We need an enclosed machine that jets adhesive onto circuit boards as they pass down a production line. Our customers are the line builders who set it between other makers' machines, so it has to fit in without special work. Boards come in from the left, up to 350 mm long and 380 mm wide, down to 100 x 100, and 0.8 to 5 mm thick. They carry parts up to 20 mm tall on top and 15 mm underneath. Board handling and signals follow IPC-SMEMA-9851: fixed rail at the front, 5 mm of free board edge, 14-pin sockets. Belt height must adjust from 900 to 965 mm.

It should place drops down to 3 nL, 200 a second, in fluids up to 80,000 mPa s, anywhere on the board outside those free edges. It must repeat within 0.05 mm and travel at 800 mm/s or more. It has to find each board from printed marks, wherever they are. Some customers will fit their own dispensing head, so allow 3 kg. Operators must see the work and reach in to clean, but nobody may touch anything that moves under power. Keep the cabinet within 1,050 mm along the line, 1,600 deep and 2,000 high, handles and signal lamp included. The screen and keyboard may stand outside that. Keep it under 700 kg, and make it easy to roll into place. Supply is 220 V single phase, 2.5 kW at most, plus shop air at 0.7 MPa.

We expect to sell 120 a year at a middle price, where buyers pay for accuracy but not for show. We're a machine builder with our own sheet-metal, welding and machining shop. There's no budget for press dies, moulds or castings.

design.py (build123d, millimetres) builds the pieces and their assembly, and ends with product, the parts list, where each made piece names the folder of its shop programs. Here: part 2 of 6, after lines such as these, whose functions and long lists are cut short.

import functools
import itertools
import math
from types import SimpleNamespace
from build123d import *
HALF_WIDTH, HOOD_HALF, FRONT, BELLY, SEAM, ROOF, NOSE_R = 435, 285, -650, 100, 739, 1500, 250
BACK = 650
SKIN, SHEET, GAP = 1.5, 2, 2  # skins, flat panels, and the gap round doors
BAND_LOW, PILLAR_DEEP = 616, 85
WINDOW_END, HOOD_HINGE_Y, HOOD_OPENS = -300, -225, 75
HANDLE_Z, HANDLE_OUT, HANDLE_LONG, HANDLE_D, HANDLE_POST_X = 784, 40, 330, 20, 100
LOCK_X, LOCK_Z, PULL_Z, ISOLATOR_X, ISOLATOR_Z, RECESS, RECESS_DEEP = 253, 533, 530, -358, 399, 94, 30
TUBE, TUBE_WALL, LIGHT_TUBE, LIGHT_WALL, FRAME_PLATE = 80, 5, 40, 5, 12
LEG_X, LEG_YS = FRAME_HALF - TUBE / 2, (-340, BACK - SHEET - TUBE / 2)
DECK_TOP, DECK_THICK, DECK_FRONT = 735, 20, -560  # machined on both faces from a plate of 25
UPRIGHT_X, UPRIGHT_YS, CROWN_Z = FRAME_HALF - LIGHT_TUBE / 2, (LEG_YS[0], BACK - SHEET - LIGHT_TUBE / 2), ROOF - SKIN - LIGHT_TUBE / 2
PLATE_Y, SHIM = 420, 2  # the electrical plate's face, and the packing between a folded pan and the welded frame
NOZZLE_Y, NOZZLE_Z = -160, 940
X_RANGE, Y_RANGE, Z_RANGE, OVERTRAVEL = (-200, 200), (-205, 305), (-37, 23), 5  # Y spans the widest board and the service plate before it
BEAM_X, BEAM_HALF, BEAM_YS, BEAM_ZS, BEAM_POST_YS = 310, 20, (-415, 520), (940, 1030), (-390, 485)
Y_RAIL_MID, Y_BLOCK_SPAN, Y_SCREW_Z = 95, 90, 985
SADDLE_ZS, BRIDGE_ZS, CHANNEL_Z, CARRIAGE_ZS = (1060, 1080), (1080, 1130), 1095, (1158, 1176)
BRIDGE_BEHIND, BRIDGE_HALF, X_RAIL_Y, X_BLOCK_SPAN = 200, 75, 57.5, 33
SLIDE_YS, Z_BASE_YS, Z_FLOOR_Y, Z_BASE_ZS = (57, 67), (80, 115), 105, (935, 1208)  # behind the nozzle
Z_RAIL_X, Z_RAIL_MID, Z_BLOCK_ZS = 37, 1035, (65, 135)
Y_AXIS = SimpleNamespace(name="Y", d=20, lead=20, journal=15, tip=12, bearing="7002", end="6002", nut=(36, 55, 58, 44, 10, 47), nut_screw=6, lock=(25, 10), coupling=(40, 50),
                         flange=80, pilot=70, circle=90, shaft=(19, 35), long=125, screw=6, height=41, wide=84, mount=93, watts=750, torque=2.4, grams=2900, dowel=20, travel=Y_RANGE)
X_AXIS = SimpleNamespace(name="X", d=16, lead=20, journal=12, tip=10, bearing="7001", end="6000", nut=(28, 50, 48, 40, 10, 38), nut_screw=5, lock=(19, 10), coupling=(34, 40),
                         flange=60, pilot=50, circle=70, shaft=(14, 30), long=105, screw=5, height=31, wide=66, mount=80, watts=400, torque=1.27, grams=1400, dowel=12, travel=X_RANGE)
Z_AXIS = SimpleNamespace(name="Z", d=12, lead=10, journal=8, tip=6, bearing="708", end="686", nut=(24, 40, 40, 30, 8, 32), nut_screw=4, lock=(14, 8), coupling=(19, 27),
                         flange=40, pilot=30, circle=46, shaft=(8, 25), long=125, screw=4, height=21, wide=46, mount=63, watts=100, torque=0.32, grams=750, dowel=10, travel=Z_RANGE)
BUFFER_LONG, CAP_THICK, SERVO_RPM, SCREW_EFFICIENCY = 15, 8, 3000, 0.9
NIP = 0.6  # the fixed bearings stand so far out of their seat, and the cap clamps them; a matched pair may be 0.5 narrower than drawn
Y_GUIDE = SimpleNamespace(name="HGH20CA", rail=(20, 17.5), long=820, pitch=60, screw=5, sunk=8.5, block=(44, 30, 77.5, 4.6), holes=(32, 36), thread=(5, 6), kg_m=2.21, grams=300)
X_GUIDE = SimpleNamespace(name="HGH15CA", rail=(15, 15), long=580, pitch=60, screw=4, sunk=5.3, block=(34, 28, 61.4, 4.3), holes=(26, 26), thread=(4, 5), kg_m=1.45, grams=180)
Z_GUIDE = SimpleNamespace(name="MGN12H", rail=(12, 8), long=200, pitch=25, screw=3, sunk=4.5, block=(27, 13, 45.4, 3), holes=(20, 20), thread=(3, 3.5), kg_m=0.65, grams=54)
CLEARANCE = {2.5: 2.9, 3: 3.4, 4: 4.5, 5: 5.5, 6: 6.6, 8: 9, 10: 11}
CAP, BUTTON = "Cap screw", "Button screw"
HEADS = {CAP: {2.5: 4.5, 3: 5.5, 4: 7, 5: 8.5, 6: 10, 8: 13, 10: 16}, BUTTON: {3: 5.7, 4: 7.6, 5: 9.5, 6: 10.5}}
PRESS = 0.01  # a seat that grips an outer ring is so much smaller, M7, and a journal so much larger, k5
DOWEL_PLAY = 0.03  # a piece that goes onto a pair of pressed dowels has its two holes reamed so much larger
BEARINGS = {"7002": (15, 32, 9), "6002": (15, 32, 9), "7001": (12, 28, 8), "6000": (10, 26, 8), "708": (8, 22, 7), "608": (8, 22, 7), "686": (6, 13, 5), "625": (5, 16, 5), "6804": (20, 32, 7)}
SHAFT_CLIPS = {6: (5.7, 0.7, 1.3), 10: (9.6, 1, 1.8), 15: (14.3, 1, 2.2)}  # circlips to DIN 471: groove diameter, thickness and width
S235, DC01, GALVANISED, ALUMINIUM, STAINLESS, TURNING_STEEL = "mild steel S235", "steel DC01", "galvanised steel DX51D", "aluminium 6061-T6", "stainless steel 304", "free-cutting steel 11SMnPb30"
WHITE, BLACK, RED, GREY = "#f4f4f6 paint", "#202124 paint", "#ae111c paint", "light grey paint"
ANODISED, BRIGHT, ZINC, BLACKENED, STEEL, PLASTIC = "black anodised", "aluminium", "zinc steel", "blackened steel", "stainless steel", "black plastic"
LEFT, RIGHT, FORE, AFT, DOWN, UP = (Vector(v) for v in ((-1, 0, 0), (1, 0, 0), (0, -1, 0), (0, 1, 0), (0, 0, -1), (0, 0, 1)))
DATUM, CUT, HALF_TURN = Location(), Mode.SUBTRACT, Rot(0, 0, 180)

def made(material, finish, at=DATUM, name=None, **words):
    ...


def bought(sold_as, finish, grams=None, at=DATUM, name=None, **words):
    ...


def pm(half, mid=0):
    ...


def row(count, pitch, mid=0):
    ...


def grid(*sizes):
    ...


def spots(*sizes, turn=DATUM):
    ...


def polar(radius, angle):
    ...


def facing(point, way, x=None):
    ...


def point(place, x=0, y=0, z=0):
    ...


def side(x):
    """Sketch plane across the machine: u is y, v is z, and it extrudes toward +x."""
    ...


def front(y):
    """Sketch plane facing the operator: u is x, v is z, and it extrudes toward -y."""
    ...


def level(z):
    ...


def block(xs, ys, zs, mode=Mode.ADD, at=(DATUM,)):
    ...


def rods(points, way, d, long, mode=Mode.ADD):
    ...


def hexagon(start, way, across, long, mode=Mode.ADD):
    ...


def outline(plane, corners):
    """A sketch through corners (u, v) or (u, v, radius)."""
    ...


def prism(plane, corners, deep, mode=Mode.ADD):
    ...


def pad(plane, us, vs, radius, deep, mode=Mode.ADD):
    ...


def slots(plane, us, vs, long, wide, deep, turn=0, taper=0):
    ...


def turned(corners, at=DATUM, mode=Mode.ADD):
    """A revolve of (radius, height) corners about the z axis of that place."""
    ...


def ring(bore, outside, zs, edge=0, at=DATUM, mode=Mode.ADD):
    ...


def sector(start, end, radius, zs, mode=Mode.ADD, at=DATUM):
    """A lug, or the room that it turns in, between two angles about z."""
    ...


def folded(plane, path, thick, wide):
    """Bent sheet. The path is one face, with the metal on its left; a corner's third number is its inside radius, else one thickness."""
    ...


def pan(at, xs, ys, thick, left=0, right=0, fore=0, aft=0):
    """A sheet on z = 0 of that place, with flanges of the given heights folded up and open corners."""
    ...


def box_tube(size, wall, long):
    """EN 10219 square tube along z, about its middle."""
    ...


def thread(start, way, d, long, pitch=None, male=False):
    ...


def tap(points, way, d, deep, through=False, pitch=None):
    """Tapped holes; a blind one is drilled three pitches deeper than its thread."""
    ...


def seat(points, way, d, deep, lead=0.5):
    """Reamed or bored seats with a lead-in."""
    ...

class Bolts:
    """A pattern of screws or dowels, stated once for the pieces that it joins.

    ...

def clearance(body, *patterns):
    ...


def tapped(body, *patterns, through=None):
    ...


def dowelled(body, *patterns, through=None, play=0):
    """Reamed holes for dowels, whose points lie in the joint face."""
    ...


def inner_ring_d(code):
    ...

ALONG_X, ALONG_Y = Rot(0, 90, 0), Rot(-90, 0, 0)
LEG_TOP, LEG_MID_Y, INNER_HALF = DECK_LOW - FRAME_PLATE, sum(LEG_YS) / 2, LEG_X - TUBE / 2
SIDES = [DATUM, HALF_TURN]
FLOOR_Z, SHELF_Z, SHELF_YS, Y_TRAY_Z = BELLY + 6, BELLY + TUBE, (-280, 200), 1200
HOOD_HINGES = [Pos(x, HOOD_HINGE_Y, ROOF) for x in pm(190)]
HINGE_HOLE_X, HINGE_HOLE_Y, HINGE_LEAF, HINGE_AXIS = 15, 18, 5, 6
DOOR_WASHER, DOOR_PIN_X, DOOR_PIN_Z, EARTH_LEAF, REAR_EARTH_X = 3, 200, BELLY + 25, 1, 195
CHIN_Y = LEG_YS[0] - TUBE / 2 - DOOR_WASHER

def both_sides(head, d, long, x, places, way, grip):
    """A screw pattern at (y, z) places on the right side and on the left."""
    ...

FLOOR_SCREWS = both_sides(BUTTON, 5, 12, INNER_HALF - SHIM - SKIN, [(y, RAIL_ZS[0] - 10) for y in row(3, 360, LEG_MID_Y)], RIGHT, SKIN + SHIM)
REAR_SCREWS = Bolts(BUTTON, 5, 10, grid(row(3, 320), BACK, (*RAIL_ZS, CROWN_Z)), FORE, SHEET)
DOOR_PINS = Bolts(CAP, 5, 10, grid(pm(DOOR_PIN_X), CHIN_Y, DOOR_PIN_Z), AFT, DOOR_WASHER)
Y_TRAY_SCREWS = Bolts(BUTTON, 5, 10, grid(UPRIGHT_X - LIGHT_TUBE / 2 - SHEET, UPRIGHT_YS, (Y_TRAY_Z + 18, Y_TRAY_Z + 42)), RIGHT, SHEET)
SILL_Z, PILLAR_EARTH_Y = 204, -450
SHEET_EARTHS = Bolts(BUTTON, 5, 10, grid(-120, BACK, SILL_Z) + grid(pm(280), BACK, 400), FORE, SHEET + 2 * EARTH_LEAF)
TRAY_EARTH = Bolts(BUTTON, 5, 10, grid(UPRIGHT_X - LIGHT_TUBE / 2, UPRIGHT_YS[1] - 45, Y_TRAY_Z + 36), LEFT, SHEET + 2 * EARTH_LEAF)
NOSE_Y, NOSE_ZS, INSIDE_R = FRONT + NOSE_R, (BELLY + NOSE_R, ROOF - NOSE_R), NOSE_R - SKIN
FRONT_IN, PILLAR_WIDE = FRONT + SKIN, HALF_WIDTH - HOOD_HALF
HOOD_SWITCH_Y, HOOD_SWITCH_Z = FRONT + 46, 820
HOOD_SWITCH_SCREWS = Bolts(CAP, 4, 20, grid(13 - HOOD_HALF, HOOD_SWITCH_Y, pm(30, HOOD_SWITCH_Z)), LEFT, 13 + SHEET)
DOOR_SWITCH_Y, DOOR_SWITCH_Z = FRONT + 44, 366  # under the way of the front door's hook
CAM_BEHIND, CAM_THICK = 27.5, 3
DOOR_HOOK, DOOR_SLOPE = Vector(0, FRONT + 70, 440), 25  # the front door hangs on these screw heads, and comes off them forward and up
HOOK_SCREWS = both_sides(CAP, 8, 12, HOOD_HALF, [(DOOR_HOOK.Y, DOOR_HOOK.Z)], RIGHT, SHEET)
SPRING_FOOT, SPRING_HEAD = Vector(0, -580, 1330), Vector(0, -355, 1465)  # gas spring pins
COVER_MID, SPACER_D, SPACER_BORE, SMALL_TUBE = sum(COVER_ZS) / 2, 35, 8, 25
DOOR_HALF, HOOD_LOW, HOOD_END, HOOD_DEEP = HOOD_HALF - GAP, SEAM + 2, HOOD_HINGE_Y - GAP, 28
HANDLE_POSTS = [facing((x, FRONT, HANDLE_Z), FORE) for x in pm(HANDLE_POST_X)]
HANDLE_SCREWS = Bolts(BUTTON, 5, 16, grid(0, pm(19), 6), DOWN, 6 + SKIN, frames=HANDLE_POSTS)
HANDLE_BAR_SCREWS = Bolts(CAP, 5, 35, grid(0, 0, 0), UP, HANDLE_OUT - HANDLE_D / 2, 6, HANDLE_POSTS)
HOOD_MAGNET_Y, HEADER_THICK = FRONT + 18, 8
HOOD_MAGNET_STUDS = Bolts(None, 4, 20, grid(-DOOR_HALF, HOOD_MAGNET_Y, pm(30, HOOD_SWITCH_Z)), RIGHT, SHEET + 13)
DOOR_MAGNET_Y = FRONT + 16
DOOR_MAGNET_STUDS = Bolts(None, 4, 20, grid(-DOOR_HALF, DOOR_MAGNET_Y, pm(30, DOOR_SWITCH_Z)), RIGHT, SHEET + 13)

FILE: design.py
@made(ALUMINIUM, ANODISED, facing((-HANDLE_LONG / 2, FRONT - HANDLE_OUT, HANDLE_Z), RIGHT))
def make_handle_bar():
    with BuildPart() as p:
        ring(0, HANDLE_D, (0, HANDLE_LONG), 1)
        tapped(p, HANDLE_BAR_SCREWS)
    return p.part


@made(ALUMINIUM, ANODISED, HANDLE_POSTS)
def make_handle_post():
    with BuildPart() as p:
        prism(side(-8), [(-26, 0), (26, 0), (26, 6), (7, 6, 4.5), (7, HANDLE_OUT - 6), (-7, HANDLE_OUT - 6), (-7, 6, 4.5), (-26, 6)], 16)
        rods((-8, 0, HANDLE_OUT), RIGHT, HANDLE_D, 16, CUT)  # saddle for the bar
        rods((0, 0, 0), UP, CLEARANCE[HANDLE_BAR_SCREWS.d], HANDLE_OUT, CUT)
        clearance(p, HANDLE_SCREWS, HANDLE_BAR_SCREWS)
    return p.part


HINGE = "butt hinge 50 x 54, zinc alloy"
REAR_DOOR_HALF, REAR_DOOR_ZS = 325, (230, 597)  # every unit on the electrical plate lies behind these doors
REAR_HINGES = [facing((s * REAR_DOOR_HALF, BACK, z), AFT, UP * s) for s in (-1, 1) for z in (REAR_DOOR_ZS[0] + 70, REAR_DOOR_ZS[1] - 70)]
REAR_HINGE_SCREWS = Bolts(BUTTON, 5, 14, grid(pm(HINGE_HOLE_X), pm(HINGE_HOLE_Y), HINGE_LEAF), DOWN, HINGE_LEAF + SHEET, frames=REAR_HINGES)


def hinge_leaf(s, knuckles):
    with BuildPart() as p:
        pad(level(0), pm(25), sorted((s * 6, s * 27)), 2, HINGE_LEAF)
        for a, b in knuckles:
            rods((a, 0, HINGE_AXIS), RIGHT, 11, b - a)
            block((a, b), (0, s * 8), (0.5, HINGE_LEAF))
        rods((-25, 0, HINGE_AXIS), RIGHT, 5 if s > 0 else 5.1, 50, Mode.ADD if s > 0 else CUT)
        rods(grid(pm(HINGE_HOLE_X), s * HINGE_HOLE_Y, 0), UP, CLEARANCE[5], HINGE_LEAF, CUT)
    return p.part


@bought(HINGE, "black paint", 45, HOOD_HINGES + REAR_HINGES, material="zinc")
def make_fixed_hinge_leaf():
    return hinge_leaf(1, [(-25, -10.1), (10.1, 25)])


@bought(HINGE, "black paint", 35, HOOD_HINGES + REAR_HINGES, material="zinc")
def make_moving_hinge_leaf():
    return hinge_leaf(-1, [(-10, 10)])


# Gas springs
GAS_SPRING, SPRING_X, SPRING_SHUT = "gas spring 8/18, 160 stroke, 405 extended, 150 N", 270, (SPRING_HEAD - SPRING_FOOT).length
SPRING_WAY = (SPRING_HEAD - SPRING_FOOT).normalized()
SPRINGS = [facing(SPRING_FOOT + RIGHT * (s * SPRING_X), SPRING_WAY, RIGHT * s) for s in (-1, 1)]
SPRING_PINS = [facing(at + RIGHT * (s * x), LEFT * s) for at, x in ((SPRING_FOOT, HOOD_HALF), (SPRING_HEAD, DOOR_HALF - SHEET)) for s in (-1, 1)]
PIN_BASE, EYE_WIDE, PISTON_ZS, HOOD_PIVOT = 9, 8, (205, 213), Vector(0, HOOD_HINGE_Y, ROOF + HINGE_AXIS)
CLIP_GROOVE = (6, 0.75)  # DIN 6799
SPRING_TRAVEL = round((HOOD_PIVOT + (SPRING_HEAD - HOOD_PIVOT).rotate(Axis.X, -HOOD_OPENS) - SPRING_FOOT).length - SPRING_SHUT, 2)


@made(S235, WHITE, SPRING_PINS)
def make_spring_pin():
    groove = PIN_BASE + EYE_WIDE + 0.2
    with BuildPart() as p:
        turned([(0, -SHEET), (4, -SHEET), (4, 0), (7, 0), (7, PIN_BASE), (3.95, PIN_BASE), (3.95, groove + 2.5), (3.45, groove + 3), (0, groove + 3)])
        ring(CLIP_GROOVE[0], 10, (groove, groove + CLIP_GROOVE[1]), mode=CUT)
    return p.part


@bought("DIN6799 6", BLACKENED, at=[at * Pos(0, 0, PIN_BASE + EYE_WIDE + 0.22) for at in SPRING_PINS])
def make_spring_clip():
    with BuildPart() as p:
        ring(6, 12, (0, 0.7))
        prism(level(0), [(0, 0), (7, -3.2), (7, 3.2)], 0.7, CUT)
        block((0, 7), pm(2.5), (0, 0.7), CUT)
    return p.part


def spring_eye(x, z):
    rods((x - EYE_WIDE / 2, 0, z), RIGHT, 16, EYE_WIDE - 0.1)
    rods((x - EYE_WIDE / 2, 0, z), RIGHT, 8.1, EYE_WIDE, CUT)


@bought(GAS_SPRING, "chrome", 110, SPRINGS, material="steel C45")
def make_gas_spring_rod():
    with BuildPart() as p:
        ring(0, 8, (14, PISTON_ZS[1]))
        ring(0, 14.9, PISTON_ZS)
        block((-2, 5.9), pm(5), (6, 16))
        spring_eye(2, 0)
    return p.part


@bought(GAS_SPRING, "black paint", 190, SPRINGS, material=S235)
def make_gas_spring_tube():
    with BuildPart() as p:
        ring(0, 18, (SPRING_SHUT - 222, SPRING_SHUT - 22), 1.5)
        rods((0, 0, 0), UP, 8.1, SPRING_SHUT - 30, CUT)
        rods((0, 0, PISTON_ZS[0] - SPRING_TRAVEL), UP, 15, SPRING_TRAVEL + 27, CUT)  # the piston meets the rod guide at full stroke
        block((-6, 1.9), pm(5), (SPRING_SHUT - 23, SPRING_SHUT - 6))
        spring_eye(-2, SPRING_SHUT)
    return p.part


@bought("FOOT 10x3", "grey rubber", at=spots(pm(DOOR_HALF - 18), FRONT + 10, HOOD_LOW - 3, turn=Rot(180, 0, 0)))
def make_hood_bumper():
    with BuildPart() as p:
        turned([(0, 0), (5, 0), (4.2, -3), (0, -3)])
    return p.part


def coded_switch(body, screws):
    pad(side(0), pm(12), pm(44), 3, 13)
    clearance(body, screws)


@bought("coded magnetic safety switch 24 V, two channels", "red plastic", 70, [Pos(-HOOD_HALF, HOOD_SWITCH_Y, HOOD_SWITCH_Z), Pos(-HOOD_HALF, DOOR_SWITCH_Y, DOOR_SWITCH_Z)], material="PBT-GF30")
def make_guard_switch():  # for the hood and the front door
    with BuildPart() as p:
        coded_switch(p, HOOD_SWITCH_SCREWS)
    return p.part


@bought("coded magnet for safety switch", "red plastic", 50, [Pos(SHEET - DOOR_HALF, HOOD_MAGNET_Y, HOOD_SWITCH_Z), Pos(SHEET - DOOR_HALF, DOOR_MAGNET_Y, DOOR_SWITCH_Z)], material="PBT-GF30")
def make_guard_magnet():
    with BuildPart() as p:
        coded_switch(p, HOOD_MAGNET_STUDS)
    return p.part


# ---------------------------------------------------------------- Doors and rear

DOOR_TOP, DOOR_DEEP, PULL_STUD_X = BAND_LOW - GAP, 22, 51
PULL_AT = facing((0, FRONT, PULL_Z), FORE)
REAR_LOCK_X, REAR_LOCK_Z = 40, REAR_DOOR_ZS[1] - 37
LOCKS = [facing((s * LOCK_X, FRONT, LOCK_Z), AFT, RIGHT * s) for s in (-1, 1)] + [facing((x, BACK, REAR_LOCK_Z), FORE, UP) for x in pm(REAR_LOCK_X)]
CAM_SCREWS = Bolts(BUTTON, 4, 10, grid(0, 0, CAM_BEHIND + CAM_THICK), DOWN, CAM_THICK, frames=LOCKS)
FAN_X, FAN_Z, FAN_DEEP = 170, 440, 38  # on the rear doors
FANS = [facing((x, BACK - SHEET, FAN_Z), FORE) for x in pm(FAN_X)]
FAN_SCREWS = Bolts(BUTTON, 4, 12, grid(pm(52.5), pm(52.5), -SHEET), UP, SHEET, frames=FANS)
MAINS_AT, AIR_AT, REAR_STOP_AT = Vector(-300, BACK, SILL_Z), Vector(240, BACK, 828), Vector(-300, BACK, 1100)
SMEMA_AT = grid(pm(245), BACK, SILL_Z)
AIR_SET_AT = facing((340, BACK, AIR_AT.Z), AFT, LEFT)  # outside, where its bowl is seen and drained
AIR_SET_SCREWS = Bolts(BUTTON, 4, 12, grid(pm(15), 50, SHEET), DOWN, 2 * SHEET, frames=AIR_SET_AT)
DOOR_WAY = FORE.rotate(Axis.X, -DOOR_SLOPE)
DOOR_RISE = DOOR_WAY.Z / -DOOR_WAY.Y


@made(DC01, BLACK)
def make_front_door():
    with BuildPart() as p:
        folded(side(-DOOR_HALF), [(FRONT + DOOR_DEEP, DOOR_TOP + 1.5 - DOOR_DEEP * DOOR_RISE), (FRONT, DOOR_TOP + 1.5), (FRONT, BELLY, INSIDE_R), (CHIN_Y, BELLY), (CHIN_Y, BELLY + 42)], SKIN, 2 * DOOR_HALF)
        rods(grid(pm(LOCK_X), FRONT, LOCK_Z), AFT, 22.3, SKIN, CUT)
        pad(front(FRONT), pm(43), pm(19, PULL_Z), 2, -SKIN, CUT)
        rods(grid(pm(PULL_STUD_X), FRONT, PULL_Z), AFT, CLEARANCE[4], SKIN, CUT)
        slots(front(CHIN_Y), pm(DOOR_PIN_X), DOOR_PIN_Z - 1.75, 12.5, 9, SKIN, turn=90)  # its foot rests on two screw heads
    return p.part


@bought("thick washer 5.3 x 15 x 3", ZINC, at=DOOR_PINS.at, material=S235)
def make_door_washer():
    with BuildPart() as p:
        ring(5.3, 15, (-DOOR_WASHER, 0))
    return p.part


@made(DC01, BLACK, spots((-DOOR_HALF, DOOR_HALF - SHEET), 0, 0))
def make_door_rib():
    top, end, back, over = DOOR_TOP - 16, CHIN_Y - 2 * SKIN - 1, FRONT + DOOR_DEEP, BELLY + DOOR_DEEP
    hook = [(back, DOOR_HOOK.Z - 26, 5), (DOOR_HOOK.Y + 14, DOOR_HOOK.Z - 26, 4), (DOOR_HOOK.Y + 14, DOOR_HOOK.Z + 22, 8), (back, DOOR_HOOK.Z + 22, 5)]
    slot, wide = DOOR_HOOK - DOOR_WAY * 15, HEADS[CAP][HOOK_SCREWS.d] + 0.4
    with BuildPart() as p:
        prism(side(0), [(FRONT_IN, top), (FRONT_IN, BELLY + SKIN, INSIDE_R), (end, BELLY + SKIN), (end, over), (back, over, NOSE_R - DOOR_DEEP), *hook, (back, top)], SHEET)
        slots(side(0), slot.Y, slot.Z, 30 + wide, wide, SHEET, turn=-DOOR_SLOPE)  # unlocked, the door's weight keeps it shut until it is lifted off
        rods(grid(0, DOOR_MAGNET_Y, pm(30, DOOR_SWITCH_Z)), RIGHT, DOOR_MAGNET_STUDS.d, SHEET, CUT)
    return p.part


@bought("recessed pull 120 x 62", STEEL, 130, PULL_AT, material=STAINLESS)
def make_door_pull():
    with BuildPart() as p:
        pad(level(0), pm(60), pm(31), 1.5, 2)
        pad(level(-18), pm(42), pm(18), 3, 18)
        pad(level(-17), pm(40), pm(16), 2, 19, CUT)
        block(pm(41), (8, 17), (0, 1.2))  # finger lip
        rods(grid(pm(PULL_STUD_X), 0, 0), DOWN, 4, 9)
        for x in pm(PULL_STUD_X):
            thread((x, 0, 0), DOWN, 4, 9, male=True)
    return p.part


LOCK = "quarter-turn cam lock 22"


@bought(LOCK, "chrome", 45, LOCKS, material="zinc")
def make_lock_body():
    with BuildPart() as p:
        turned([(7.55, -5), (11, -5), (14, -2), (14, 0), (11, 0), (11, 24), (5.05, 24), (5.05, 2), (7.55, 2)])
        sector(-10, 100, 8.1, (11.9, 16.1), CUT)
        thread((0, 0, 0), UP, 22, 20, 1, male=True)
    return p.part


@bought(LOCK, STEEL, 20, LOCKS, material="zinc")
def make_lock_plug():
    with BuildPart() as p:
        turned([(0, -4.5), (7.5, -4.5), (7.5, 1.95), (5, 1.95), (5, 24.05), (7, 24.05), (7, CAM_BEHIND), (0, CAM_BEHIND)])
        block(pm(4), pm(4), (CAM_BEHIND, CAM_BEHIND + CAM_THICK))
        block(pm(0.8), pm(4.5), (-5, 1), CUT)  # key way
        sector(-10, 10, 8, (12, 16))
        tapped(p, CAM_SCREWS)
        tap((0, 0, CAM_BEHIND + CAM_THICK), DOWN, 4, CAM_THICK, through=True)
    return p.part


@bought("cam 45 for quarter-turn lock", ZINC, 20, [at * Pos(0, 0, CAM_BEHIND) for at in LOCKS], material=S235)
def make_lock_cam():
    with BuildPart() as p:
        pad(level(0), (-9, 45), pm(9), 6, CAM_THICK)
        block(pm(4.03), pm(4.03), (0, CAM_THICK), CUT)
    return p.part


@made(DC01, WHITE)
def make_rear_panel():
    with BuildPart() as p:
        pad(front(BACK), pm(HALF_WIDTH), (BELLY + SKIN, ROOF - SKIN), 1, SHEET)
        pad(front(BACK), pm(REAR_DOOR_HALF + 1), (REAR_DOOR_ZS[0] - GAP, REAR_DOOR_ZS[1] + GAP), 3, SHEET, CUT)
        rods([AIR_AT, REAR_STOP_AT, *SMEMA_AT], FORE, 22.3, SHEET, CUT)
        rods(MAINS_AT, FORE, 20.3, SHEET, CUT)
        clearance(p, REAR_SCREWS, AIR_SET_SCREWS, REAR_HINGE_SCREWS, SHEET_EARTHS)
    return p.part


@made(S235, WHITE, Pos(0, BACK - SHEET - SMALL_TUBE / 2, REAR_DOOR_ZS[1] + 2.5) * ALONG_X)
def make_door_keeper():
    with BuildPart() as p:
        box_tube(SMALL_TUBE, 2, 160)
    return p.part


@made(DC01, BLACK, [Pos(0, BACK - SHEET / 2) * turn for turn in SIDES[::-1]])
def make_rear_door():
    with BuildPart() as p:
        pad(front(SHEET / 2), (1, REAR_DOOR_HALF - 1), REAR_DOOR_ZS, 3, SHEET)
        rods((REAR_LOCK_X, SHEET / 2, REAR_LOCK_Z), FORE, 22.3, SHEET, CUT)
        slots(front(SHEET / 2), FAN_X, row(9, 10, FAN_Z), 92, 6, SHEET)
        clearance(p, REAR_HINGE_SCREWS, FAN_SCREWS, SHEET_EARTHS)
    return p.part


@made(GALVANISED, ZINC)
def make_floor_pan():
    with BuildPart() as p:
        pan(Pos(0, 0, FLOOR_Z), pm(INNER_HALF - SHIM), (LEG_YS[0] + TUBE / 2 + 1, LEG_YS[1] - TUBE / 2 - 1), SKIN, 36, 36, 20, 20)
        clearance(p, FLOOR_SCREWS)
    return p.part


# ---------------------------------------------------------------- Ball screw axes and guides

BRIDGE_Y = NOZZLE_Y + BRIDGE_BEHIND
BRIDGE, HEAD, NOZZLE = Pos(0, BRIDGE_Y, 0), Pos(0, NOZZLE_Y, 0), Pos(0, NOZZLE_Y, NOZZLE_Z)
NUT_CLEAR, PLUG_HIGH, HUB_SHARE = BUFFER_LONG + OVERTRAVEL, 11, 0.38


def clamp_screws(outside, long, bore, frames):
    """One screw across the slit of each hub of a coupling."""
    d, screw_long = (5, 16) if outside > 35 else (4, 12) if outside > 25 else (2.5, 8)
    return Bolts(CAP, d, screw_long, grid((bore + outside) / 4 - 0.25, outside / 2, pm(round((1 - HUB_SHARE) * long / 2), long / 2)), FORE, outside / 2, outside / 2 - d, frames)


def lay_out(a, at, nut_turn, above, cover, lengths):
    """Places one axis. Its z runs along the screw to the motor, from the fixed bearings' face; its y points away from what carries it."""
    a.at, a.above, (_, a.bearing_d, a.bearing_w) = at, above, BEARINGS[a.bearing]
    a.nut_d, a.nut_long, a.nut_flange, a.nut_flats, a.nut_lip, nut_circle = a.nut
    a.wall, a.top, a.end_thick, a.end_top = 2 * a.bearing_w + 4, a.flange / 2, 2 * a.screw + 8, BEARINGS[a.end][1] / 2 + 7
    a.nut_z = -CAP_THICK - NUT_CLEAR - a.travel[1]
    a.end_z = a.nut_z + a.travel[0] - a.nut_long - NUT_CLEAR
    a.coupling_z, a.housing_long, a.housing_half = 2 * a.bearing_w + a.lock[1] + 3, a.nut_long - a.nut_lip, a.nut_flange / 2 + 1
    a.nut_at, a.motor_at, a.end_at = at * Pos(0, 0, a.nut_z) * Rot(0, 0, nut_turn), at * Pos(0, 0, a.mount), at * Pos(0, 0, a.end_z)
    a.motor_lip, beside, engaged, small = a.flange / 10 + 2, pm(a.wide / 2 - a.screw - 2), 1.6 * a.screw, min(a.screw - 1, 4)
    mount_long, end_long, motor_long, nut_long, cover_long = lengths
    a.mount_bolts = Bolts(CAP, a.screw, mount_long, grid(beside, a.top, (a.wall + 6, a.mount - 4 * a.screw)), FORE, a.top + a.height, round(a.top + a.height + engaged - mount_long), at)
    a.end_bolts = Bolts(CAP, a.screw, end_long, grid(beside, a.end_top, -a.end_thick / 2), FORE, a.end_top + a.height, round(a.end_top + a.height + engaged - end_long), a.end_at)
    a.mount_dowels = Bolts(None, a.screw, a.dowel, grid(beside, -a.height, (a.wall + 6 + a.mount - 4 * a.screw) / 2), FORE, 0, frames=at)
    a.end_dowels = Bolts(None, a.screw, a.dowel, grid(pm(beside[1] - 2.5 * a.screw), -a.height, -a.end_thick / 2), FORE, 0, frames=a.end_at)
    a.cap_screws = Bolts(CAP, small, 2 * small + 4, grid(pm(a.bearing_d / 2 + 1), pm(a.bearing_d / 2 + 1), -CAP_THICK), UP, CAP_THICK + NIP, small + 0.5, at)
    corner = pm(round(polar(a.circle / 2, 45)[0], 2))
    a.motor_bolts = Bolts(CAP, a.screw, motor_long, grid(corner, corner, a.motor_lip), DOWN, a.motor_lip, frames=a.motor_at)
    across, up = polar(nut_circle / 2, 30)
    a.nut_bolts = Bolts(CAP, a.nut_screw, nut_long, grid(pm(across), pm(up), -a.nut_long), UP, a.nut_lip, frames=a.nut_at)
    rows = (-7, 7 - a.housing_long if above > 25 else -16)
    a.housing_bolts = Bolts(CAP, a.nut_screw, cover_long, grid(pm(a.housing_half - a.nut_screw), above + cover, rows), FORE, cover, a.nut_screw + 0.5, a.nut_at)
    a.plug_zs, a.clamp_screws = (a.long - 45, a.long - 14), clamp_screws(*a.coupling, a.shaft[0], at * Pos(0, 0, a.coupling_z))
    a.thrust = round(a.torque * 2000 * math.pi / a.lead * SCREW_EFFICIENCY)


X_SCREW_Z = CHANNEL_Z + X_AXIS.height
Y_SCREW_X, Z_SCREW_Y = BEAM_X + BEAM_HALF + Y_AXIS.height, Z_FLOOR_Y - Z_AXIS.height
lay_out(Y_AXIS, facing((Y_SCREW_X, 345, Y_SCREW_Z), AFT, UP), -90, SADDLE_ZS[0] - Y_SCREW_Z, SADDLE_ZS[1] - SADDLE_ZS[0], (70, 65, 20, 20, 25))
lay_out(X_AXIS, facing((215, BRIDGE_Y, X_SCREW_Z), RIGHT), 0, CARRIAGE_ZS[0] - X_SCREW_Z, CARRIAGE_ZS[1] - CARRIAGE_ZS[0], (50, 50, 16, 20, 20))
lay_out(Z_AXIS, facing((0, NOZZLE_Y + Z_SCREW_Y, Z_BASE_ZS[1] - Z_AXIS.mount), UP, LEFT), 0, Z_SCREW_Y - SLIDE_YS[1], SLIDE_YS[1] - SLIDE_YS[0], (35, 35, 12, 14, 12))


def mount_window(a):
    """The opening through which the coupling is clamped."""
    half = a.coupling[0] / 2
    return outline(front(a.top), [(x, z, a.screw) for x, z in ((-half, a.wall + 2), (half, a.wall + 2), (half, a.mount - 8), (-half, a.mount - 8))])


def motor_mount(a):
    with BuildPart() as p:
        block(pm(a.wide / 2), (-a.height, a.top), (NIP, a.mount))
        rods((0, 0, a.wall), UP, a.coupling[0] + 6, a.mount, CUT)
        rods((0, 0, 0), UP, a.bearing_d - 4, a.wall, CUT)
        seat((0, 0, NIP), UP, a.bearing_d, 2 * a.bearing_w - NIP)
        seat((0, 0, a.mount), DOWN, a.pilot, 4)
        extrude(mount_window(a), a.top - 4, dir=FORE, mode=CUT)
        clearance(p, a.mount_bolts)
        dowelled(p, a.mount_dowels, play=DOWEL_PLAY)
        tapped(p, a.cap_screws, a.motor_bolts)
    return p.part


def bearing_cap(a):
    with BuildPart() as p:
        pad(level(-CAP_THICK), pm(a.bearing_d / 2 + 7), pm(a.bearing_d / 2 + 7), 4, CAP_THICK)
        rods((0, 0, 0), DOWN, a.d + 4, CAP_THICK, CUT)
        clearance(p, a.cap_screws)
    return p.part


def end_block(a):
    _, outside, wide = BEARINGS[a.end]
    with BuildPart() as p:
        block(pm(a.wide / 2), (-a.height, a.end_top), (-a.end_thick, 0))
        seat((0, 0, 0), DOWN, outside - PRESS * (a is Z_AXIS), a.end_thick)  # it floats as a long screw warms; the short Z screw grows within its play
        clearance(p, a.end_bolts)
        dowelled(p, a.end_dowels, play=DOWEL_PLAY)
    return p.part


def nut_housing(a):
    """Its pilot is the nut: the screw, which the dowelled supports locate, sets its place before its screws are tightened."""
    with BuildPart() as p:
        block(pm(a.housing_half), (-a.nut_flats / 2 - 2, a.above), (-a.housing_long, 0))
        seat((0, 0, -a.housing_long), UP, a.nut_d, a.housing_long)
        tapped(p, a.nut_bolts, a.housing_bolts)
    return p.part


@made(ALUMINIUM, ANODISED, Y_AXIS.at)
def make_y_motor_mount():
    return motor_mount(Y_AXIS)


@made(ALUMINIUM, ANODISED, X_AXIS.at)
def make_x_motor_mount():
    return motor_mount(X_AXIS)


@made(ALUMINIUM, ANODISED, Z_AXIS.at)
def make_z_motor_mount():
    return motor_mount(Z_AXIS)


@made(ALUMINIUM, ANODISED, Y_AXIS.at)
def make_y_bearing_cap():
    return bearing_cap(Y_AXIS)


@made(ALUMINIUM, ANODISED, X_AXIS.at)
def make_x_bearing_cap():
    return bearing_cap(X_AXIS)


@made(ALUMINIUM, ANODISED, Z_AXIS.at)
def make_z_bearing_cap():
    return bearing_cap(Z_AXIS)


@made(ALUMINIUM, ANODISED, Y_AXIS.end_at)
def make_y_end_block():
    return end_block(Y_AXIS)


@made(ALUMINIUM, ANODISED, X_AXIS.end_at)
def make_x_end_block():
    return end_block(X_AXIS)

@made(ALUMINIUM, ANODISED, Z_AXIS.end_at)
def make_z_end_block():
    return end_block(Z_AXIS)


@made(ALUMINIUM, ANODISED, Y_AXIS.nut_at)
def make_y_nut_housing():
    return nut_housing(Y_AXIS)


@made(ALUMINIUM, ANODISED, X_AXIS.nut_at)
def make_x_nut_housing():
    return nut_housing(X_AXIS)


@made(ALUMINIUM, ANODISED, Z_AXIS.nut_at)
def make_z_nut_housing():
    return nut_housing(Z_AXIS)


def disc_coupling(outside, long, first, second, screws):
    r, hub = outside / 2, HUB_SHARE * long
    with BuildPart() as p:
        turned([(first / 2, 0), (r - 0.5, 0), (r, 0.5), (r, hub), (r - 3, hub), (r - 3, hub + 1.5), (r, hub + 1.5), (r, long - hub - 1.5), (r - 3, long - hub - 1.5), (r - 3, long - hub),
                (r, long - hub), (r, long - 0.5), (r - 0.5, long), (second / 2, long), (second / 2, 0.46 * long), (first / 2, 0.46 * long)])
        for zs in ((0, hub + 1.5), (long - hub - 1.5, long)):
            block((0, r), pm(0.5), zs, CUT)  # clamping slits
        clearance(p, screws)
        tapped(p, screws, through=r - 1)
    return p.part


def buy_axis(a):
    """The bought parts of one axis."""
    ball_screw = f"ground ball screw {a.d} x {a.lead} C5 with flanged nut and wipers"
    servo = f"AC servo motor {a.watts} W 220 V {SERVO_RPM} rpm {a.torque} N m, 17-bit encoder" + ", 24 V brake" * (a is Z_AXIS)
    shaft_d, shaft_long = a.shaft
    half, rotor_d, rotor_zs = a.flange / 2, 0.45 * a.flange, (a.motor_lip + 8, a.long - 45)
    end, _, wide = BEARINGS[a.end]
    (groove, clip_thick, clip_wide), clip_z = SHAFT_CLIPS[end], a.end_z - 1 - wide

    @bought(ball_screw, STEEL, at=a.at, name=f"{a.name} ball screw", material="bearing steel 100Cr6")
    def make_ball_screw():
        tail, neck, tip = clip_z - 3, a.coupling_z - 1, a.coupling_z + 0.36 * a.coupling[1]
        with BuildPart() as p:
            turned([(0, tail), (end / 2 - 0.5, tail), (end / 2, tail + 0.5), (end / 2, a.end_z - 1), (end / 2 + 1, a.end_z - 1), (a.d / 2, a.end_z + 2), (a.d / 2, 0), (a.journal / 2, 0),
                    (a.journal / 2, neck), (a.tip / 2, neck), (a.tip / 2, tip - 0.5), (a.tip / 2 - 0.5, tip), (0, tip)])
            ring(groove, a.d, (clip_z - clip_thick - 0.1, clip_z), mode=CUT)
            thread((0, 0, 2 * a.bearing_w - 1), UP, a.journal, neck - 2 * a.bearing_w + 1, 1, male=True)
        return p.part

    @bought(f"circlip DIN 471 {end} x {clip_thick}", BLACKENED, at=a.at * Pos(0, 0, clip_z - clip_thick - 0.02), name=f"{a.name} end clip", material="spring steel")
    def make_end_clip():  # keeps the end bearing on its journal
        with BuildPart() as p:
            ring(groove, groove + 2 * clip_wide, (0, clip_thick))
            block((0, end), pm(clip_thick / 2), (0, clip_thick), CUT)
        return p.part

    @bought(ball_screw, STEEL, at=a.nut_at, name=f"{a.name} ball nut", material="case-hardening steel 16MnCr5")
    def make_ball_nut():
        with BuildPart() as p:
            ring(a.d + 0.1, a.nut_flange, (-a.nut_long, -a.housing_long))
            block(pm(a.nut_flange), pm(a.nut_flats / 2), (-a.nut_long, 0), Mode.INTERSECT)
            ring(a.d + 0.1, a.nut_d - 0.04, (-a.housing_long - 1, 0), 0.5)
            clearance(p, a.nut_bolts)
        return p.part

    @bought(f"bearing lock nut M{a.journal}x1", BLACKENED, at=a.at * Pos(0, 0, 2 * a.bearing_w), name=f"{a.name} lock nut", material="steel C45")
    def make_lock_nut():
        across, high = a.lock
        with BuildPart() as p:
            hexagon((0, 0, 2), UP, across - 3, high - 2)
            rods((0, 0, 0), UP, inner_ring_d(a.bearing), 2)
            tap((0, 0, 0), UP, a.journal, high, True, 1)
        return p.part

    @bought(f"clamping disc coupling {a.coupling[0]} x {a.coupling[1]}, {a.tip} and {shaft_d} bores", BRIGHT, at=a.at * Pos(0, 0, a.coupling_z), name=f"{a.name} coupling", material=ALUMINIUM)
    def make_coupling():
        return disc_coupling(*a.coupling, a.tip, shaft_d, a.clamp_screws)

    @bought(f"urethane ring buffer {a.nut_d}", "#c9c04a rubber", at=[a.at * Pos(0, 0, -CAP_THICK) * Rot(180, 0, 0), a.end_at], name=f"{a.name} buffer", material="TPU")
    def make_buffer():
        with BuildPart() as p:
            turned([(a.d / 2 + 1.5, 0), (a.nut_d / 2 + 3, 0), (a.nut_d / 2 + 3, 4), (a.nut_d / 2 - 1, 4), (a.nut_d / 2 - 1, BUFFER_LONG, 1), (a.d / 2 + 1.5, BUFFER_LONG)])
        return p.part

    @bought(servo, "black paint", 0.75 * a.grams, a.motor_at, f"{a.name} servo stator")
    def make_stator():
        cut = math.ceil(a.flange - math.sqrt(2) * (a.circle - HEADS[CAP][a.screw] - 1) / 2)
        with BuildPart() as p:
            pad(level(0), pm(half), pm(half), 3, a.motor_lip)
            prism(level(a.motor_lip), [(s * x, s * y) for s in (1, -1) for x, y in ((half, cut - half), (half, half - cut), (half - cut, half), (cut - half, half))], a.long - 28 - a.motor_lip)
            ring(0, a.flange - 4, (a.long - 28, a.long), 2)  # encoder cover
            rods((0, 0, 0), DOWN, a.pilot - 0.04, 3)
            for z in a.plug_zs:
                block(pm(8), (half - 5, half + PLUG_HIGH), pm(7, z))  # power and encoder plugs
            rods((0, 0, -3), UP, shaft_d + 0.1, a.long - 20, CUT)
            rods((0, 0, rotor_zs[0] - 0.1), UP, rotor_d + 1, rotor_zs[1] - rotor_zs[0] + 0.2, CUT)
            clearance(p, a.motor_bolts)
        return p.part

    @bought(servo, STEEL, 0.25 * a.grams, a.motor_at, f"{a.name} servo rotor")
    def make_rotor():
        with BuildPart() as p:
            ring(0, shaft_d, (-shaft_long, a.long - 25), 0.5)
            ring(0, rotor_d, rotor_zs)
        return p.part

    a.ball_screw, a.ball_nut, a.lock_nut, a.end_clip = make_ball_screw, make_ball_nut, make_lock_nut, make_end_clip
    a.disc_coupling, a.buffer, a.stator, a.rotor = make_coupling, make_buffer, make_stator, make_rotor


def buy_guide(g, axis, rails, blocks, cover, lengths):
    """Rails and blocks of one axis: x along the rail, z up from its seat."""
    sold_as, (wide, high), (block_wide, top, long, under) = f"linear guide {g.name}, {g.long} rail", g.rail, g.block
    g.rail_screws = Bolts(CAP, g.screw, lengths[0], grid(row(math.ceil(g.long / g.pitch), g.pitch), 0, high), DOWN, high, g.sunk, rails)
    g.block_screws = Bolts(CAP, g.thread[0], lengths[1], grid(pm(g.holes[1] / 2), pm(g.holes[0] / 2), top + cover), DOWN, cover, cover + g.thread[1] - 0.5 - lengths[1], blocks)

    def section(play):
        flank = [(wide / 2, -play), (wide / 2, 0.4 * high), (0.4 * wide, 0.5 * high), (0.4 * wide, 0.65 * high), (wide / 2, 0.75 * high), (wide / 2, high + play)]
        return [(y + play, z) for y, z in flank] + [(-y - play, z) for y, z in flank[::-1]]

    @bought(sold_as, STEEL, g.kg_m * g.long, rails, f"{axis} rail", material="bearing steel 100Cr6")
    def make_rail():
        with BuildPart() as p:
            prism(side(-g.long / 2), section(0), g.long)
            clearance(p, g.rail_screws)
        return p.part

    @bought(sold_as, STEEL, g.grams, blocks, f"{axis} guide block", material="bearing steel 100Cr6")
    def make_guide_block():
        with BuildPart() as p:
            block(pm(0.34 * long), pm(block_wide / 2), (under, top))
            pad(side(-long / 2), pm(block_wide / 2 - 0.5), (under + 0.2, top - 0.6), 1.5, long)  # end caps and seals
            if g is not Z_GUIDE:
                rods((long / 2, 0, top - 6), RIGHT, 6, 5)  # grease nipple
            prism(side(-long), section(0.04), 2 * long, CUT)
            tapped(p, g.block_screws)
        return p.part

    g.rails, g.blocks = make_rail, make_guide_block


for axis in (Y_AXIS, X_AXIS, Z_AXIS):
    buy_axis(axis)
buy_guide(Y_GUIDE, "Y", spots(pm(BEAM_X), Y_RAIL_MID, BEAM_ZS[1], turn=Rot(0, 0, 90)),
          [Pos(x, BRIDGE_Y + s * Y_BLOCK_SPAN, BEAM_ZS[1]) * Rot(0, 0, 90 * s) for x in pm(BEAM_X) for s in (-1, 1)], SADDLE_ZS[1] - SADDLE_ZS[0], (20, 20))
buy_guide(X_GUIDE, "X", spots(0, pm(X_RAIL_Y, BRIDGE_Y), BRIDGE_ZS[1]),
          [Pos(0, y, BRIDGE_ZS[1]) * turn * Pos(X_BLOCK_SPAN, 0) for y in pm(X_RAIL_Y, BRIDGE_Y) for turn in SIDES], CARRIAGE_ZS[1] - CARRIAGE_ZS[0], (20, 16))
buy_guide(Z_GUIDE, "Z", [facing((x, NOZZLE_Y + Z_BASE_YS[0], Z_RAIL_MID), FORE, UP) for x in pm(Z_RAIL_X)],
          [facing((x, NOZZLE_Y + Z_BASE_YS[0], NOZZLE_Z + z), FORE, UP * s) for x in pm(Z_RAIL_X) for z, s in zip(Z_BLOCK_ZS, (-1, 1))], SLIDE_YS[1] - SLIDE_YS[0], (10, 8))


# ---------------------------------------------------------------- Gantry

BRIDGE_END, SADDLE_HALF, SADDLE_INNER, CARRIAGE_HALF, CARRIAGE_BACK, RISER = 340, 130, 285, 65, 285, 22
CHANNEL_HALF, Z_CHANNEL_HALF = X_AXIS.wide / 2 + 2, Z_AXIS.wide / 2 + 1
Z_BASE_HALF, SLIDE_HALF, SENSOR_HIGH, SENSOR_GAP = 50, 78, 8, 2
BEAM_POSTS = [Pos(0, y, DECK_TOP) * turn * Pos(BEAM_X, 0) for turn in SIDES for y in BEAM_POST_YS]
POST_HIGH = BEAM_ZS[0] - DECK_TOP
BEAM_POST_BOLTS = Bolts(CAP, 10, 35, grid(pm(20, 15), 0, -DECK_THICK), UP, DECK_THICK, frames=BEAM_POSTS)
BEAM_POST_DOWELS = Bolts(None, 8, 20, grid(15, pm(14), 0), UP, 0, frames=BEAM_POSTS)
BEAM_BOLTS = Bolts(CAP, 8, 80, grid(0, pm(15), BEAM_ZS[1] - DECK_TOP), DOWN, BEAM_ZS[1] - BEAM_ZS[0], 24, BEAM_POSTS)
BEAM_DOWELS = Bolts(None, 6, 16, grid(0, 0, POST_HIGH), DOWN, 0, frames=BEAM_POSTS)
BRIDGE_BOLTS = Bolts(CAP, 8, 50, grid((*pm(13, -BEAM_X - 3), *pm(13, BEAM_X + 3)), pm(50), BRIDGE_ZS[1]), DOWN, BRIDGE_ZS[1] - BRIDGE_ZS[0], 14, BRIDGE)
BRIDGE_DOWELS = Bolts(None, 6, 16, grid(pm(BEAM_X + 10), 0, BRIDGE_ZS[0]), DOWN, 0, frames=BRIDGE)
Z_BASE_BOLTS = Bolts(CAP, 6, 35, grid(pm(Z_RAIL_X - 1), Z_BASE_YS[0], (CARRIAGE_ZS[0] + 9, Z_BASE_ZS[1] - 9)), AFT, Z_BASE_YS[1] - Z_BASE_YS[0], 10, HEAD)
Z_BASE_DOWELS = Bolts(None, 5, 16, grid(pm(Z_RAIL_X - 1), Z_BASE_YS[1], (CARRIAGE_ZS[0] + Z_BASE_ZS[1]) / 2), FORE, 0, frames=HEAD)

# Limit, home and limit sensors: z away from the face that carries them, y toward the sensing end
LIMIT_LEAD, Z_LIMIT_LEAD = 10, 13  # the flag's edge trips a limit between the end of the travel and the buffer
Y_SENSORS = [facing((-BEAM_X - BEAM_HALF, BRIDGE_Y + y, BEAM_ZS[1] - 20), LEFT, FORE) for y in (Y_RANGE[0] - LIMIT_LEAD, Y_RANGE[1] - 40, Y_RANGE[1] + LIMIT_LEAD)]
X_SENSORS = [facing((x, BRIDGE_Y + BRIDGE_HALF, BRIDGE_ZS[1] - 14), AFT, LEFT) for x in (X_RANGE[0] - LIMIT_LEAD, X_RANGE[0] + 40, X_RANGE[1] + LIMIT_LEAD)]
Z_FLAG_Z = 100
Z_SENSORS = [facing((Z_BASE_HALF, NOZZLE_Y + Z_BASE_YS[0] + 16, NOZZLE_Z + Z_FLAG_Z + z), RIGHT, UP) for z in (Z_RANGE[0] - Z_LIMIT_LEAD, Z_RANGE[1] - 20, Z_RANGE[1] + Z_LIMIT_LEAD)]
Y_SENSOR_SCREWS, X_SENSOR_SCREWS, Z_SENSOR_SCREWS = (Bolts(CAP, 3, 10, grid(0, (-8, 1), SENSOR_HIGH), DOWN, SENSOR_HIGH, 3.2, at) for at in (Y_SENSORS, X_SENSORS, Z_SENSORS))
FLAGS = [facing((-BRIDGE_END, BRIDGE_Y, sum(SADDLE_ZS) / 2), LEFT, FORE), facing((0, NOZZLE_Y + CARRIAGE_BACK, sum(CARRIAGE_ZS) / 2), AFT, LEFT)]
FLAG_SCREWS = Bolts(CAP, 4, 10, grid(pm(9), 0, SHEET), DOWN, SHEET, frames=FLAGS)
Z_FLAG_SCREWS = Bolts(CAP, 3, 8, grid(SLIDE_HALF - 5, SLIDE_YS[1] + SHEET, pm(5, Z_FLAG_Z)), FORE, SHEET, frames=NOZZLE)

# Energy chains: x points from the bend to the two ends, y across, z up from the lower run's underside
CHAIN_WIDE, CHAIN_HIGH, CHAIN_WALL, CHAIN_PITCH, CHAIN_LINKS, CHAIN_BEND, CHAIN_LIMIT, CHAIN_FLOOR, MAST = 58, 35, 5, 46, 11, 36, 50, 3, 6
LANE_U, LANE_V, LANE_D = 9.5, 5.5, 7  # the leads lie in two layers of five
X_TRAY_Z, X_CHAIN_X, X_CHAIN_Y, Y_CHAIN_X = BRIDGE_ZS[0] + 2, -85, BRIDGE_Y + BRIDGE_HALF + 56, 360


def chain_turns(travel=0):
    """The turn at each link's pin when the axis has gone so far: the bend rolls along at half its speed."""
    start = (CHAIN_LINKS + 1 - 180 / CHAIN_BEND - travel / CHAIN_PITCH) / 2
    headings = [min(max(CHAIN_BEND * (k - start), 0), 180) for k in range(CHAIN_LINKS + 1)]
    return [b - a for a, b in zip(headings, headings[1:])]


def lay_chain(name, at, on, moves, cover):
    """Each link's x runs from its eyes to its pins, and its z to the inside of the bend."""
    places = [at * Pos(CHAIN_PITCH, 0, CHAIN_HIGH / 2) * HALF_TURN]
    for turn in chain_turns() + [0]:
        places.append(places[-1] * Pos(CHAIN_PITCH, 0, 0) * Rot(0, -turn, 0))
    c = SimpleNamespace(name=name, on=on, moves=moves, foot=places[0], links=places[1:-1], head=places[-1], bodies=[f"{name} chain {k + 1}" for k in range(CHAIN_LINKS)])
    c.top = point(c.head, z=-CHAIN_HIGH / 2).Z
    c.foot_screws, c.head_screws = (Bolts(BUTTON, 4, 12 if sheet <= SHEET else 16, grid(x, pm(14), CHAIN_FLOOR - CHAIN_HIGH / 2), DOWN, CHAIN_FLOOR + sheet, frames=end)
                                    for x, sheet, end in ((12, SHEET, c.foot), (CHAIN_PITCH - 12, cover, c.head)))
    return c


X_CHAIN = lay_chain("X", Pos(X_CHAIN_X, X_CHAIN_Y, X_TRAY_Z + SHEET), "bridge", "carriage", SKIN)
Y_CHAIN = lay_chain("Y", Pos(Y_CHAIN_X, BRIDGE_Y + 20, Y_TRAY_Z + SHEET) * Rot(0, 0, 90), "frame", "bridge", MAST)
HEAD_BOX_TOP = X_CHAIN.top + SKIN
X_TRAY_SCREWS = Bolts(CAP, 4, 10, grid((-255, -90, 90, 240), BRIDGE_HALF + SHEET, X_TRAY_Z + 13), FORE, SHEET, frames=BRIDGE)
MAST_BOLTS = Bolts(CAP, 5, 14, grid((288, 313), BRIDGE_HALF + MAST, (BRIDGE_ZS[0] + 12, BRIDGE_ZS[1] - 14)), FORE, MAST, frames=BRIDGE)

# The loom is tied to a strip on its way up from the deck, and to another on its way down the mast; a tie's z points from the strip to the leads
TIE_STRIP, TIE_HALF, TIE_SLOT, TIE_EDGE, LOOM_HALF = 3, 26, (8, 3.2), 32, 10
LOOM_X, LOOM_KINK_Z, RISER_FACE, MAST_LOOM_X = 270, 1050, BEAM_YS[1] + TIE_STRIP, 280
RISER_TIES, MAST_TIE_ZS = ((LOOM_X, 810), (LOOM_X, 920), (LOOM_X, 1036), (Y_CHAIN_X, 1168)), (1220, 1300)
TIES = [facing((x, RISER_FACE, z), AFT) for x, z in RISER_TIES] + [facing((MAST_LOOM_X + LOOM_HALF, X_CHAIN_Y, z), LEFT) for z in MAST_TIE_ZS]
RISER_SCREWS = Bolts(BUTTON, 5, 10, grid(BEAM_X, RISER_FACE, (BEAM_ZS[0] + 15, BEAM_ZS[0] + 55)), FORE, TIE_STRIP)
MAST_STRIP_SCREWS = Bolts(BUTTON, 5, 8, grid(311, BRIDGE_HALF + MAST + TIE_STRIP, MAST_TIE_ZS), FORE, TIE_STRIP, frames=BRIDGE)
HEAD_BOX_Y = Z_BASE_YS[1] + RISER + 3
HEAD_BOX_SCREWS = both_sides(BUTTON, 4, 8, CARRIAGE_HALF + SKIN, [(NOZZLE_Y + y, sum(CARRIAGE_ZS) / 2) for y in (175, 270)], LEFT, SKIN)
HEAD_BOARD, HEAD_BOARD_HOLES, STANDOFF, PCB = (80, 60), (pm(35), pm(25)), 8, 1.6
HEAD_PLUGS = {"trunk": (-14, 22), "Z sensors": (16, 22), "tools": (-20, -22)}
HEAD_BOARD_AT = HEAD * Pos(0, 205, CARRIAGE_ZS[1] + STANDOFF)
HEAD_BOARD_SCREWS = Bolts(BUTTON, 3, 16, grid(*HEAD_BOARD_HOLES, PCB), DOWN, PCB + STANDOFF, frames=HEAD_BOARD_AT)


@made(S235, BLACKENED, BEAM_POSTS)
def make_beam_post():
    with BuildPart() as p:
        block((-BEAM_HALF, 50), pm(25), (0, POST_HIGH))
        tapped(p, BEAM_POST_BOLTS, BEAM_BOLTS)
        dowelled(p, BEAM_POST_DOWELS, play=DOWEL_PLAY)
        dowelled(p, BEAM_DOWELS)
    return p.part


def beam():
    with BuildPart() as p:
        block(pm(BEAM_HALF), BEAM_YS, BEAM_ZS)
        block((Y_GUIDE.rail[0] / 2, BEAM_HALF), BEAM_YS, (BEAM_ZS[1], BEAM_ZS[1] + 3))  # the rail's shoulder
        clearance(p, BEAM_BOLTS)
        dowelled(p, BEAM_DOWELS, Y_AXIS.mount_dowels, Y_AXIS.end_dowels)
        tapped(p, Y_GUIDE.rail_screws, Y_AXIS.mount_bolts, Y_AXIS.end_bolts, Y_SENSOR_SCREWS, RISER_SCREWS)
    return p.part


@made(S235, BLACKENED, Pos(-BEAM_X, 0, 0))
def make_left_beam():
    return beam()


@made(S235, BLACKENED, Pos(BEAM_X, 0, 0))
def make_right_beam():
    return beam()


def saddle(xs):
    with BuildPart() as p:
        pad(level(SADDLE_ZS[0]), xs, pm(SADDLE_HALF), 5, SADDLE_ZS[1] - SADDLE_ZS[0])
        clearance(p, Y_GUIDE.block_screws, Y_AXIS.housing_bolts)
        tapped(p, BRIDGE_BOLTS, through=SADDLE_ZS[1] - SADDLE_ZS[0])
        tapped(p, FLAG_SCREWS)
        dowelled(p, BRIDGE_DOWELS)
    return p.part


@made(ALUMINIUM, ANODISED, BRIDGE)
def make_left_saddle():
    return saddle((-BRIDGE_END, -SADDLE_INNER))


@made(ALUMINIUM, ANODISED, BRIDGE)
def make_right_saddle():
    return saddle((SADDLE_INNER, Y_SCREW_X + 35))


@made(ALUMINIUM, ANODISED, BRIDGE)
def make_bridge():
    with BuildPart() as p:
        block(pm(BRIDGE_END), pm(BRIDGE_HALF), BRIDGE_ZS)
        block(pm(X_GUIDE.long / 2), (X_GUIDE.rail[0] / 2 - X_RAIL_Y, -CHANNEL_HALF), (BRIDGE_ZS[1], BRIDGE_ZS[1] + 2.5))  # the front rail's shoulder
        block(pm(BRIDGE_END), pm(CHANNEL_HALF), (CHANNEL_Z, BRIDGE_ZS[1]), CUT)
        clearance(p, BRIDGE_BOLTS)
        dowelled(p, BRIDGE_DOWELS, X_AXIS.mount_dowels, X_AXIS.end_dowels)
        tapped(p, X_AXIS.mount_bolts, X_AXIS.end_bolts, through=CHANNEL_Z - BRIDGE_ZS[0])
        tapped(p, X_GUIDE.rail_screws, X_SENSOR_SCREWS, X_TRAY_SCREWS, MAST_BOLTS)
    return p.part


@made(ALUMINIUM, ANODISED, HEAD)
def make_carriage():
    with BuildPart() as p:
        block(pm(CARRIAGE_HALF), (Z_BASE_YS[1], CARRIAGE_BACK), CARRIAGE_ZS)
        block(pm(CARRIAGE_HALF), (Z_BASE_YS[1], Z_BASE_YS[1] + RISER), (CARRIAGE_ZS[1], Z_BASE_ZS[1]))
        clearance(p, X_GUIDE.block_screws, X_AXIS.housing_bolts)
        for points, way in X_GUIDE.block_screws.by_way(p, 0, 1):
            rods(points, -way, 8, Z_BASE_ZS[1] - CARRIAGE_ZS[1], CUT)
        tapped(p, Z_BASE_BOLTS, FLAG_SCREWS, HEAD_BOX_SCREWS, HEAD_BOARD_SCREWS)
        dowelled(p, Z_BASE_DOWELS)
    return p.part


@made(ALUMINIUM, ANODISED, HEAD)
def make_z_base():
    with BuildPart() as p:
        block(pm(Z_BASE_HALF), Z_BASE_YS, Z_BASE_ZS)
        block(pm(Z_CHANNEL_HALF), (Z_BASE_YS[0], Z_FLOOR_Y), Z_BASE_ZS, CUT)
        clearance(p, Z_BASE_BOLTS)
        dowelled(p, Z_BASE_DOWELS, play=DOWEL_PLAY)
        dowelled(p, Z_AXIS.mount_dowels, Z_AXIS.end_dowels)
        tapped(p, Z_AXIS.mount_bolts, Z_AXIS.end_bolts, through=Z_BASE_YS[1] - Z_FLOOR_Y)
        tapped(p, Z_GUIDE.rail_screws, Z_SENSOR_SCREWS)
    return p.part


@bought("flat inductive proximity sensor 24 V NPN, 4 range", "#d9a520 plastic", 8, Y_SENSORS + X_SENSORS + Z_SENSORS, material="PBT-GF30")
def make_axis_sensor():
    with BuildPart() as p:
        pad(level(0), pm(6), pm(13), 1, SENSOR_HIGH)
        clearance(p, Y_SENSOR_SCREWS)
    return p.part


@made(DC01, ZINC, FLAGS)
def make_flag():
    with BuildPart() as p:
        prism(level(0), [(-16, 7, 2), (-16, -7, 2), (-6, -12, 3), (-6, -56, 2), (6, -56, 2), (6, -12, 3), (16, -7, 2), (16, 7, 2)], SHEET)
        clearance(p, FLAG_SCREWS)
    return p.part


@made(DC01, ZINC, NOZZLE)
def make_z_flag():
    x = Z_BASE_HALF + SENSOR_HIGH + 1
    with BuildPart() as p:
        folded(level(Z_FLAG_Z - 9), [(x, Z_BASE_YS[0] + 13), (x, SLIDE_YS[1]), (SLIDE_HALF, SLIDE_YS[1])], SHEET, 18)
        clearance(p, Z_FLAG_SCREWS)
    return p.part


CHAIN = "energy chain 25 x 48, R55, with dividers and strain-relief end brackets"


def chain_part(eyes, pins, screws=None):
    """Two side plates, with eyes outside at one end and pins inside at the other; cross bars join a link's, a floor a bracket's."""
    r, half, lap = CHAIN_HIGH / 2 - 0.2, CHAIN_WIDE / 2, CHAIN_WALL / 2
    near, far = (r + 0.3) * eyes, CHAIN_PITCH - (r + 0.3) * pins
    with BuildPart() as p:
        for s in (1, -1):
            block((near, far), (s * half, s * (half - CHAIN_WALL)), pm(r))
            if eyes:
                block((0, far), (s * half, s * (half - lap)), pm(r))
                rods((0, s * half, 0), FORE * s, 2 * r, lap)
                rods((0, s * half, 0), FORE * s, 12.2, lap, CUT)
            if pins:
                block((near, CHAIN_PITCH), (s * (half - lap - 0.1), s * (half - CHAIN_WALL)), pm(r))
                rods((CHAIN_PITCH, s * (half - CHAIN_WALL), 0), AFT * s, 2 * r, lap - 0.1)
                rods((CHAIN_PITCH, s * (half - CHAIN_WALL), 0), AFT * s, 12, CHAIN_WALL)
        if screws:
            end, way = (CHAIN_PITCH, RIGHT) if eyes else (0, LEFT)
            block((near + 4 * eyes, far - 4 * pins), pm(half), (-CHAIN_HIGH / 2, CHAIN_FLOOR - CHAIN_HIGH / 2))
            block((end, end + 14 * way.X), pm(half), (-CHAIN_HIGH / 2, r))  # rubber-lined clamp, with a way for each lead
            rods(grid(end, row(5, LANE_U), pm(LANE_V)), way, LANE_D, 14, CUT)
            clearance(p, screws)
        else:
            block(pm(5, CHAIN_PITCH / 2), pm(half), pm(1.5), at=spots(0, 0, pm(r - 1.5)))
            block(pm(4, CHAIN_PITCH / 2), pm(0.75), pm(r), at=spots(0, pm(1.5 * LANE_U), 0))  # dividers between motor leads, signal leads and air
    return p.part


@bought(CHAIN, PLASTIC, at=X_CHAIN.links + Y_CHAIN.links, material="PA6-GF30")
def make_chain_link():
    return chain_part(True, True)


@bought(CHAIN, PLASTIC, at=[X_CHAIN.foot, Y_CHAIN.foot], material="PA6-GF30")
def make_fixed_chain_end():
    return chain_part(False, True, X_CHAIN.foot_screws)


@bought(CHAIN, PLASTIC, at=[X_CHAIN.head, Y_CHAIN.head], material="PA6-GF30")
def make_moving_chain_end():
    return chain_part(True, False, X_CHAIN.head_screws)


@made(DC01, BLACK, BRIDGE)
def make_x_tray():
    back = X_CHAIN_Y - BRIDGE_Y + CHAIN_WIDE / 2 + 6
    with BuildPart() as p:
        folded(side(-280), [(BRIDGE_HALF, X_TRAY_Z + 19), (BRIDGE_HALF, X_TRAY_Z), (back, X_TRAY_Z), (back, X_TRAY_Z + 19)], SHEET, 550)
        clearance(p, X_TRAY_SCREWS, X_CHAIN.foot_screws)
    return p.part


@made(DC01, BLACK)
def make_y_tray():
    wall, lip, ends = UPRIGHT_X - LIGHT_TUBE / 2, Y_CHAIN_X - CHAIN_WIDE / 2 - 4, (UPRIGHT_YS[0] - 15, UPRIGHT_YS[1] + 15)
    with BuildPart() as p:
        folded(front(490), [(lip, Y_TRAY_Z + 18), (lip, Y_TRAY_Z), (wall, Y_TRAY_Z), (wall, Y_TRAY_Z + 54)], SHEET, 490 - ends[0])
        block((wall - SHEET, wall), (490, ends[1]), (Y_TRAY_Z + 8, Y_TRAY_Z + 54))
        clearance(p, Y_TRAY_SCREWS, Y_CHAIN.foot_screws, TRAY_EARTH)
    return p.part


@made(S235, BLACK, BRIDGE)
def make_mast():
    face, top, xs = BRIDGE_HALF + MAST, Y_CHAIN.top + MAST, (278, 323, Y_CHAIN_X + CHAIN_WIDE / 2)
    with BuildPart() as p:
        folded(side(xs[0]), [(face, BRIDGE_ZS[0] + 2), (face, top), (face - 45, top)], MAST, xs[1] - xs[0])
        block(xs[1:], (face - 45, face - 15), (Y_CHAIN.top, top))
        clearance(p, MAST_BOLTS, Y_CHAIN.head_screws)
        tapped(p, MAST_STRIP_SCREWS, through=MAST)
    return p.part


@made(DC01, ZINC)
def make_riser_strip():
    (a, b), (c, d), low, high = pm(TIE_EDGE, LOOM_X), pm(TIE_EDGE, Y_CHAIN_X), DECK_TOP + 50, Y_TRAY_Z - 15
    first, second = LOOM_KINK_Z + 13, LOOM_KINK_Z + 13 + c - a
    with BuildPart() as p:
        prism(front(RISER_FACE), [(a, low, 5), (b, low, 5), (b, BEAM_ZS[0] - c + b, 5), (c, BEAM_ZS[0], 5), (c, first, 5), (d, first + d - c, 5), (d, high, 5), (c, high, 5), (c, second, 5), (a, first, 5)], TIE_STRIP)
        for x, z in RISER_TIES:
            slots(front(RISER_FACE), pm(TIE_HALF, x), z, *TIE_SLOT, TIE_STRIP, turn=90)
        clearance(p, RISER_SCREWS)
    return p.part


@made(DC01, ZINC, BRIDGE)
def make_mast_strip():
    x, y, face, (low, high) = MAST_LOOM_X + LOOM_HALF, X_CHAIN_Y - BRIDGE_Y, BRIDGE_HALF + MAST, MAST_TIE_ZS
    with BuildPart() as p:
        folded(level(low - 15), [(x, y + TIE_EDGE), (x, face), (x + 32, face)], TIE_STRIP, high - low + 30)
        slots(side(x), pm(TIE_HALF, y), MAST_TIE_ZS, *TIE_SLOT, TIE_STRIP, turn=90)
        clearance(p, MAST_STRIP_SCREWS)
    return p.part
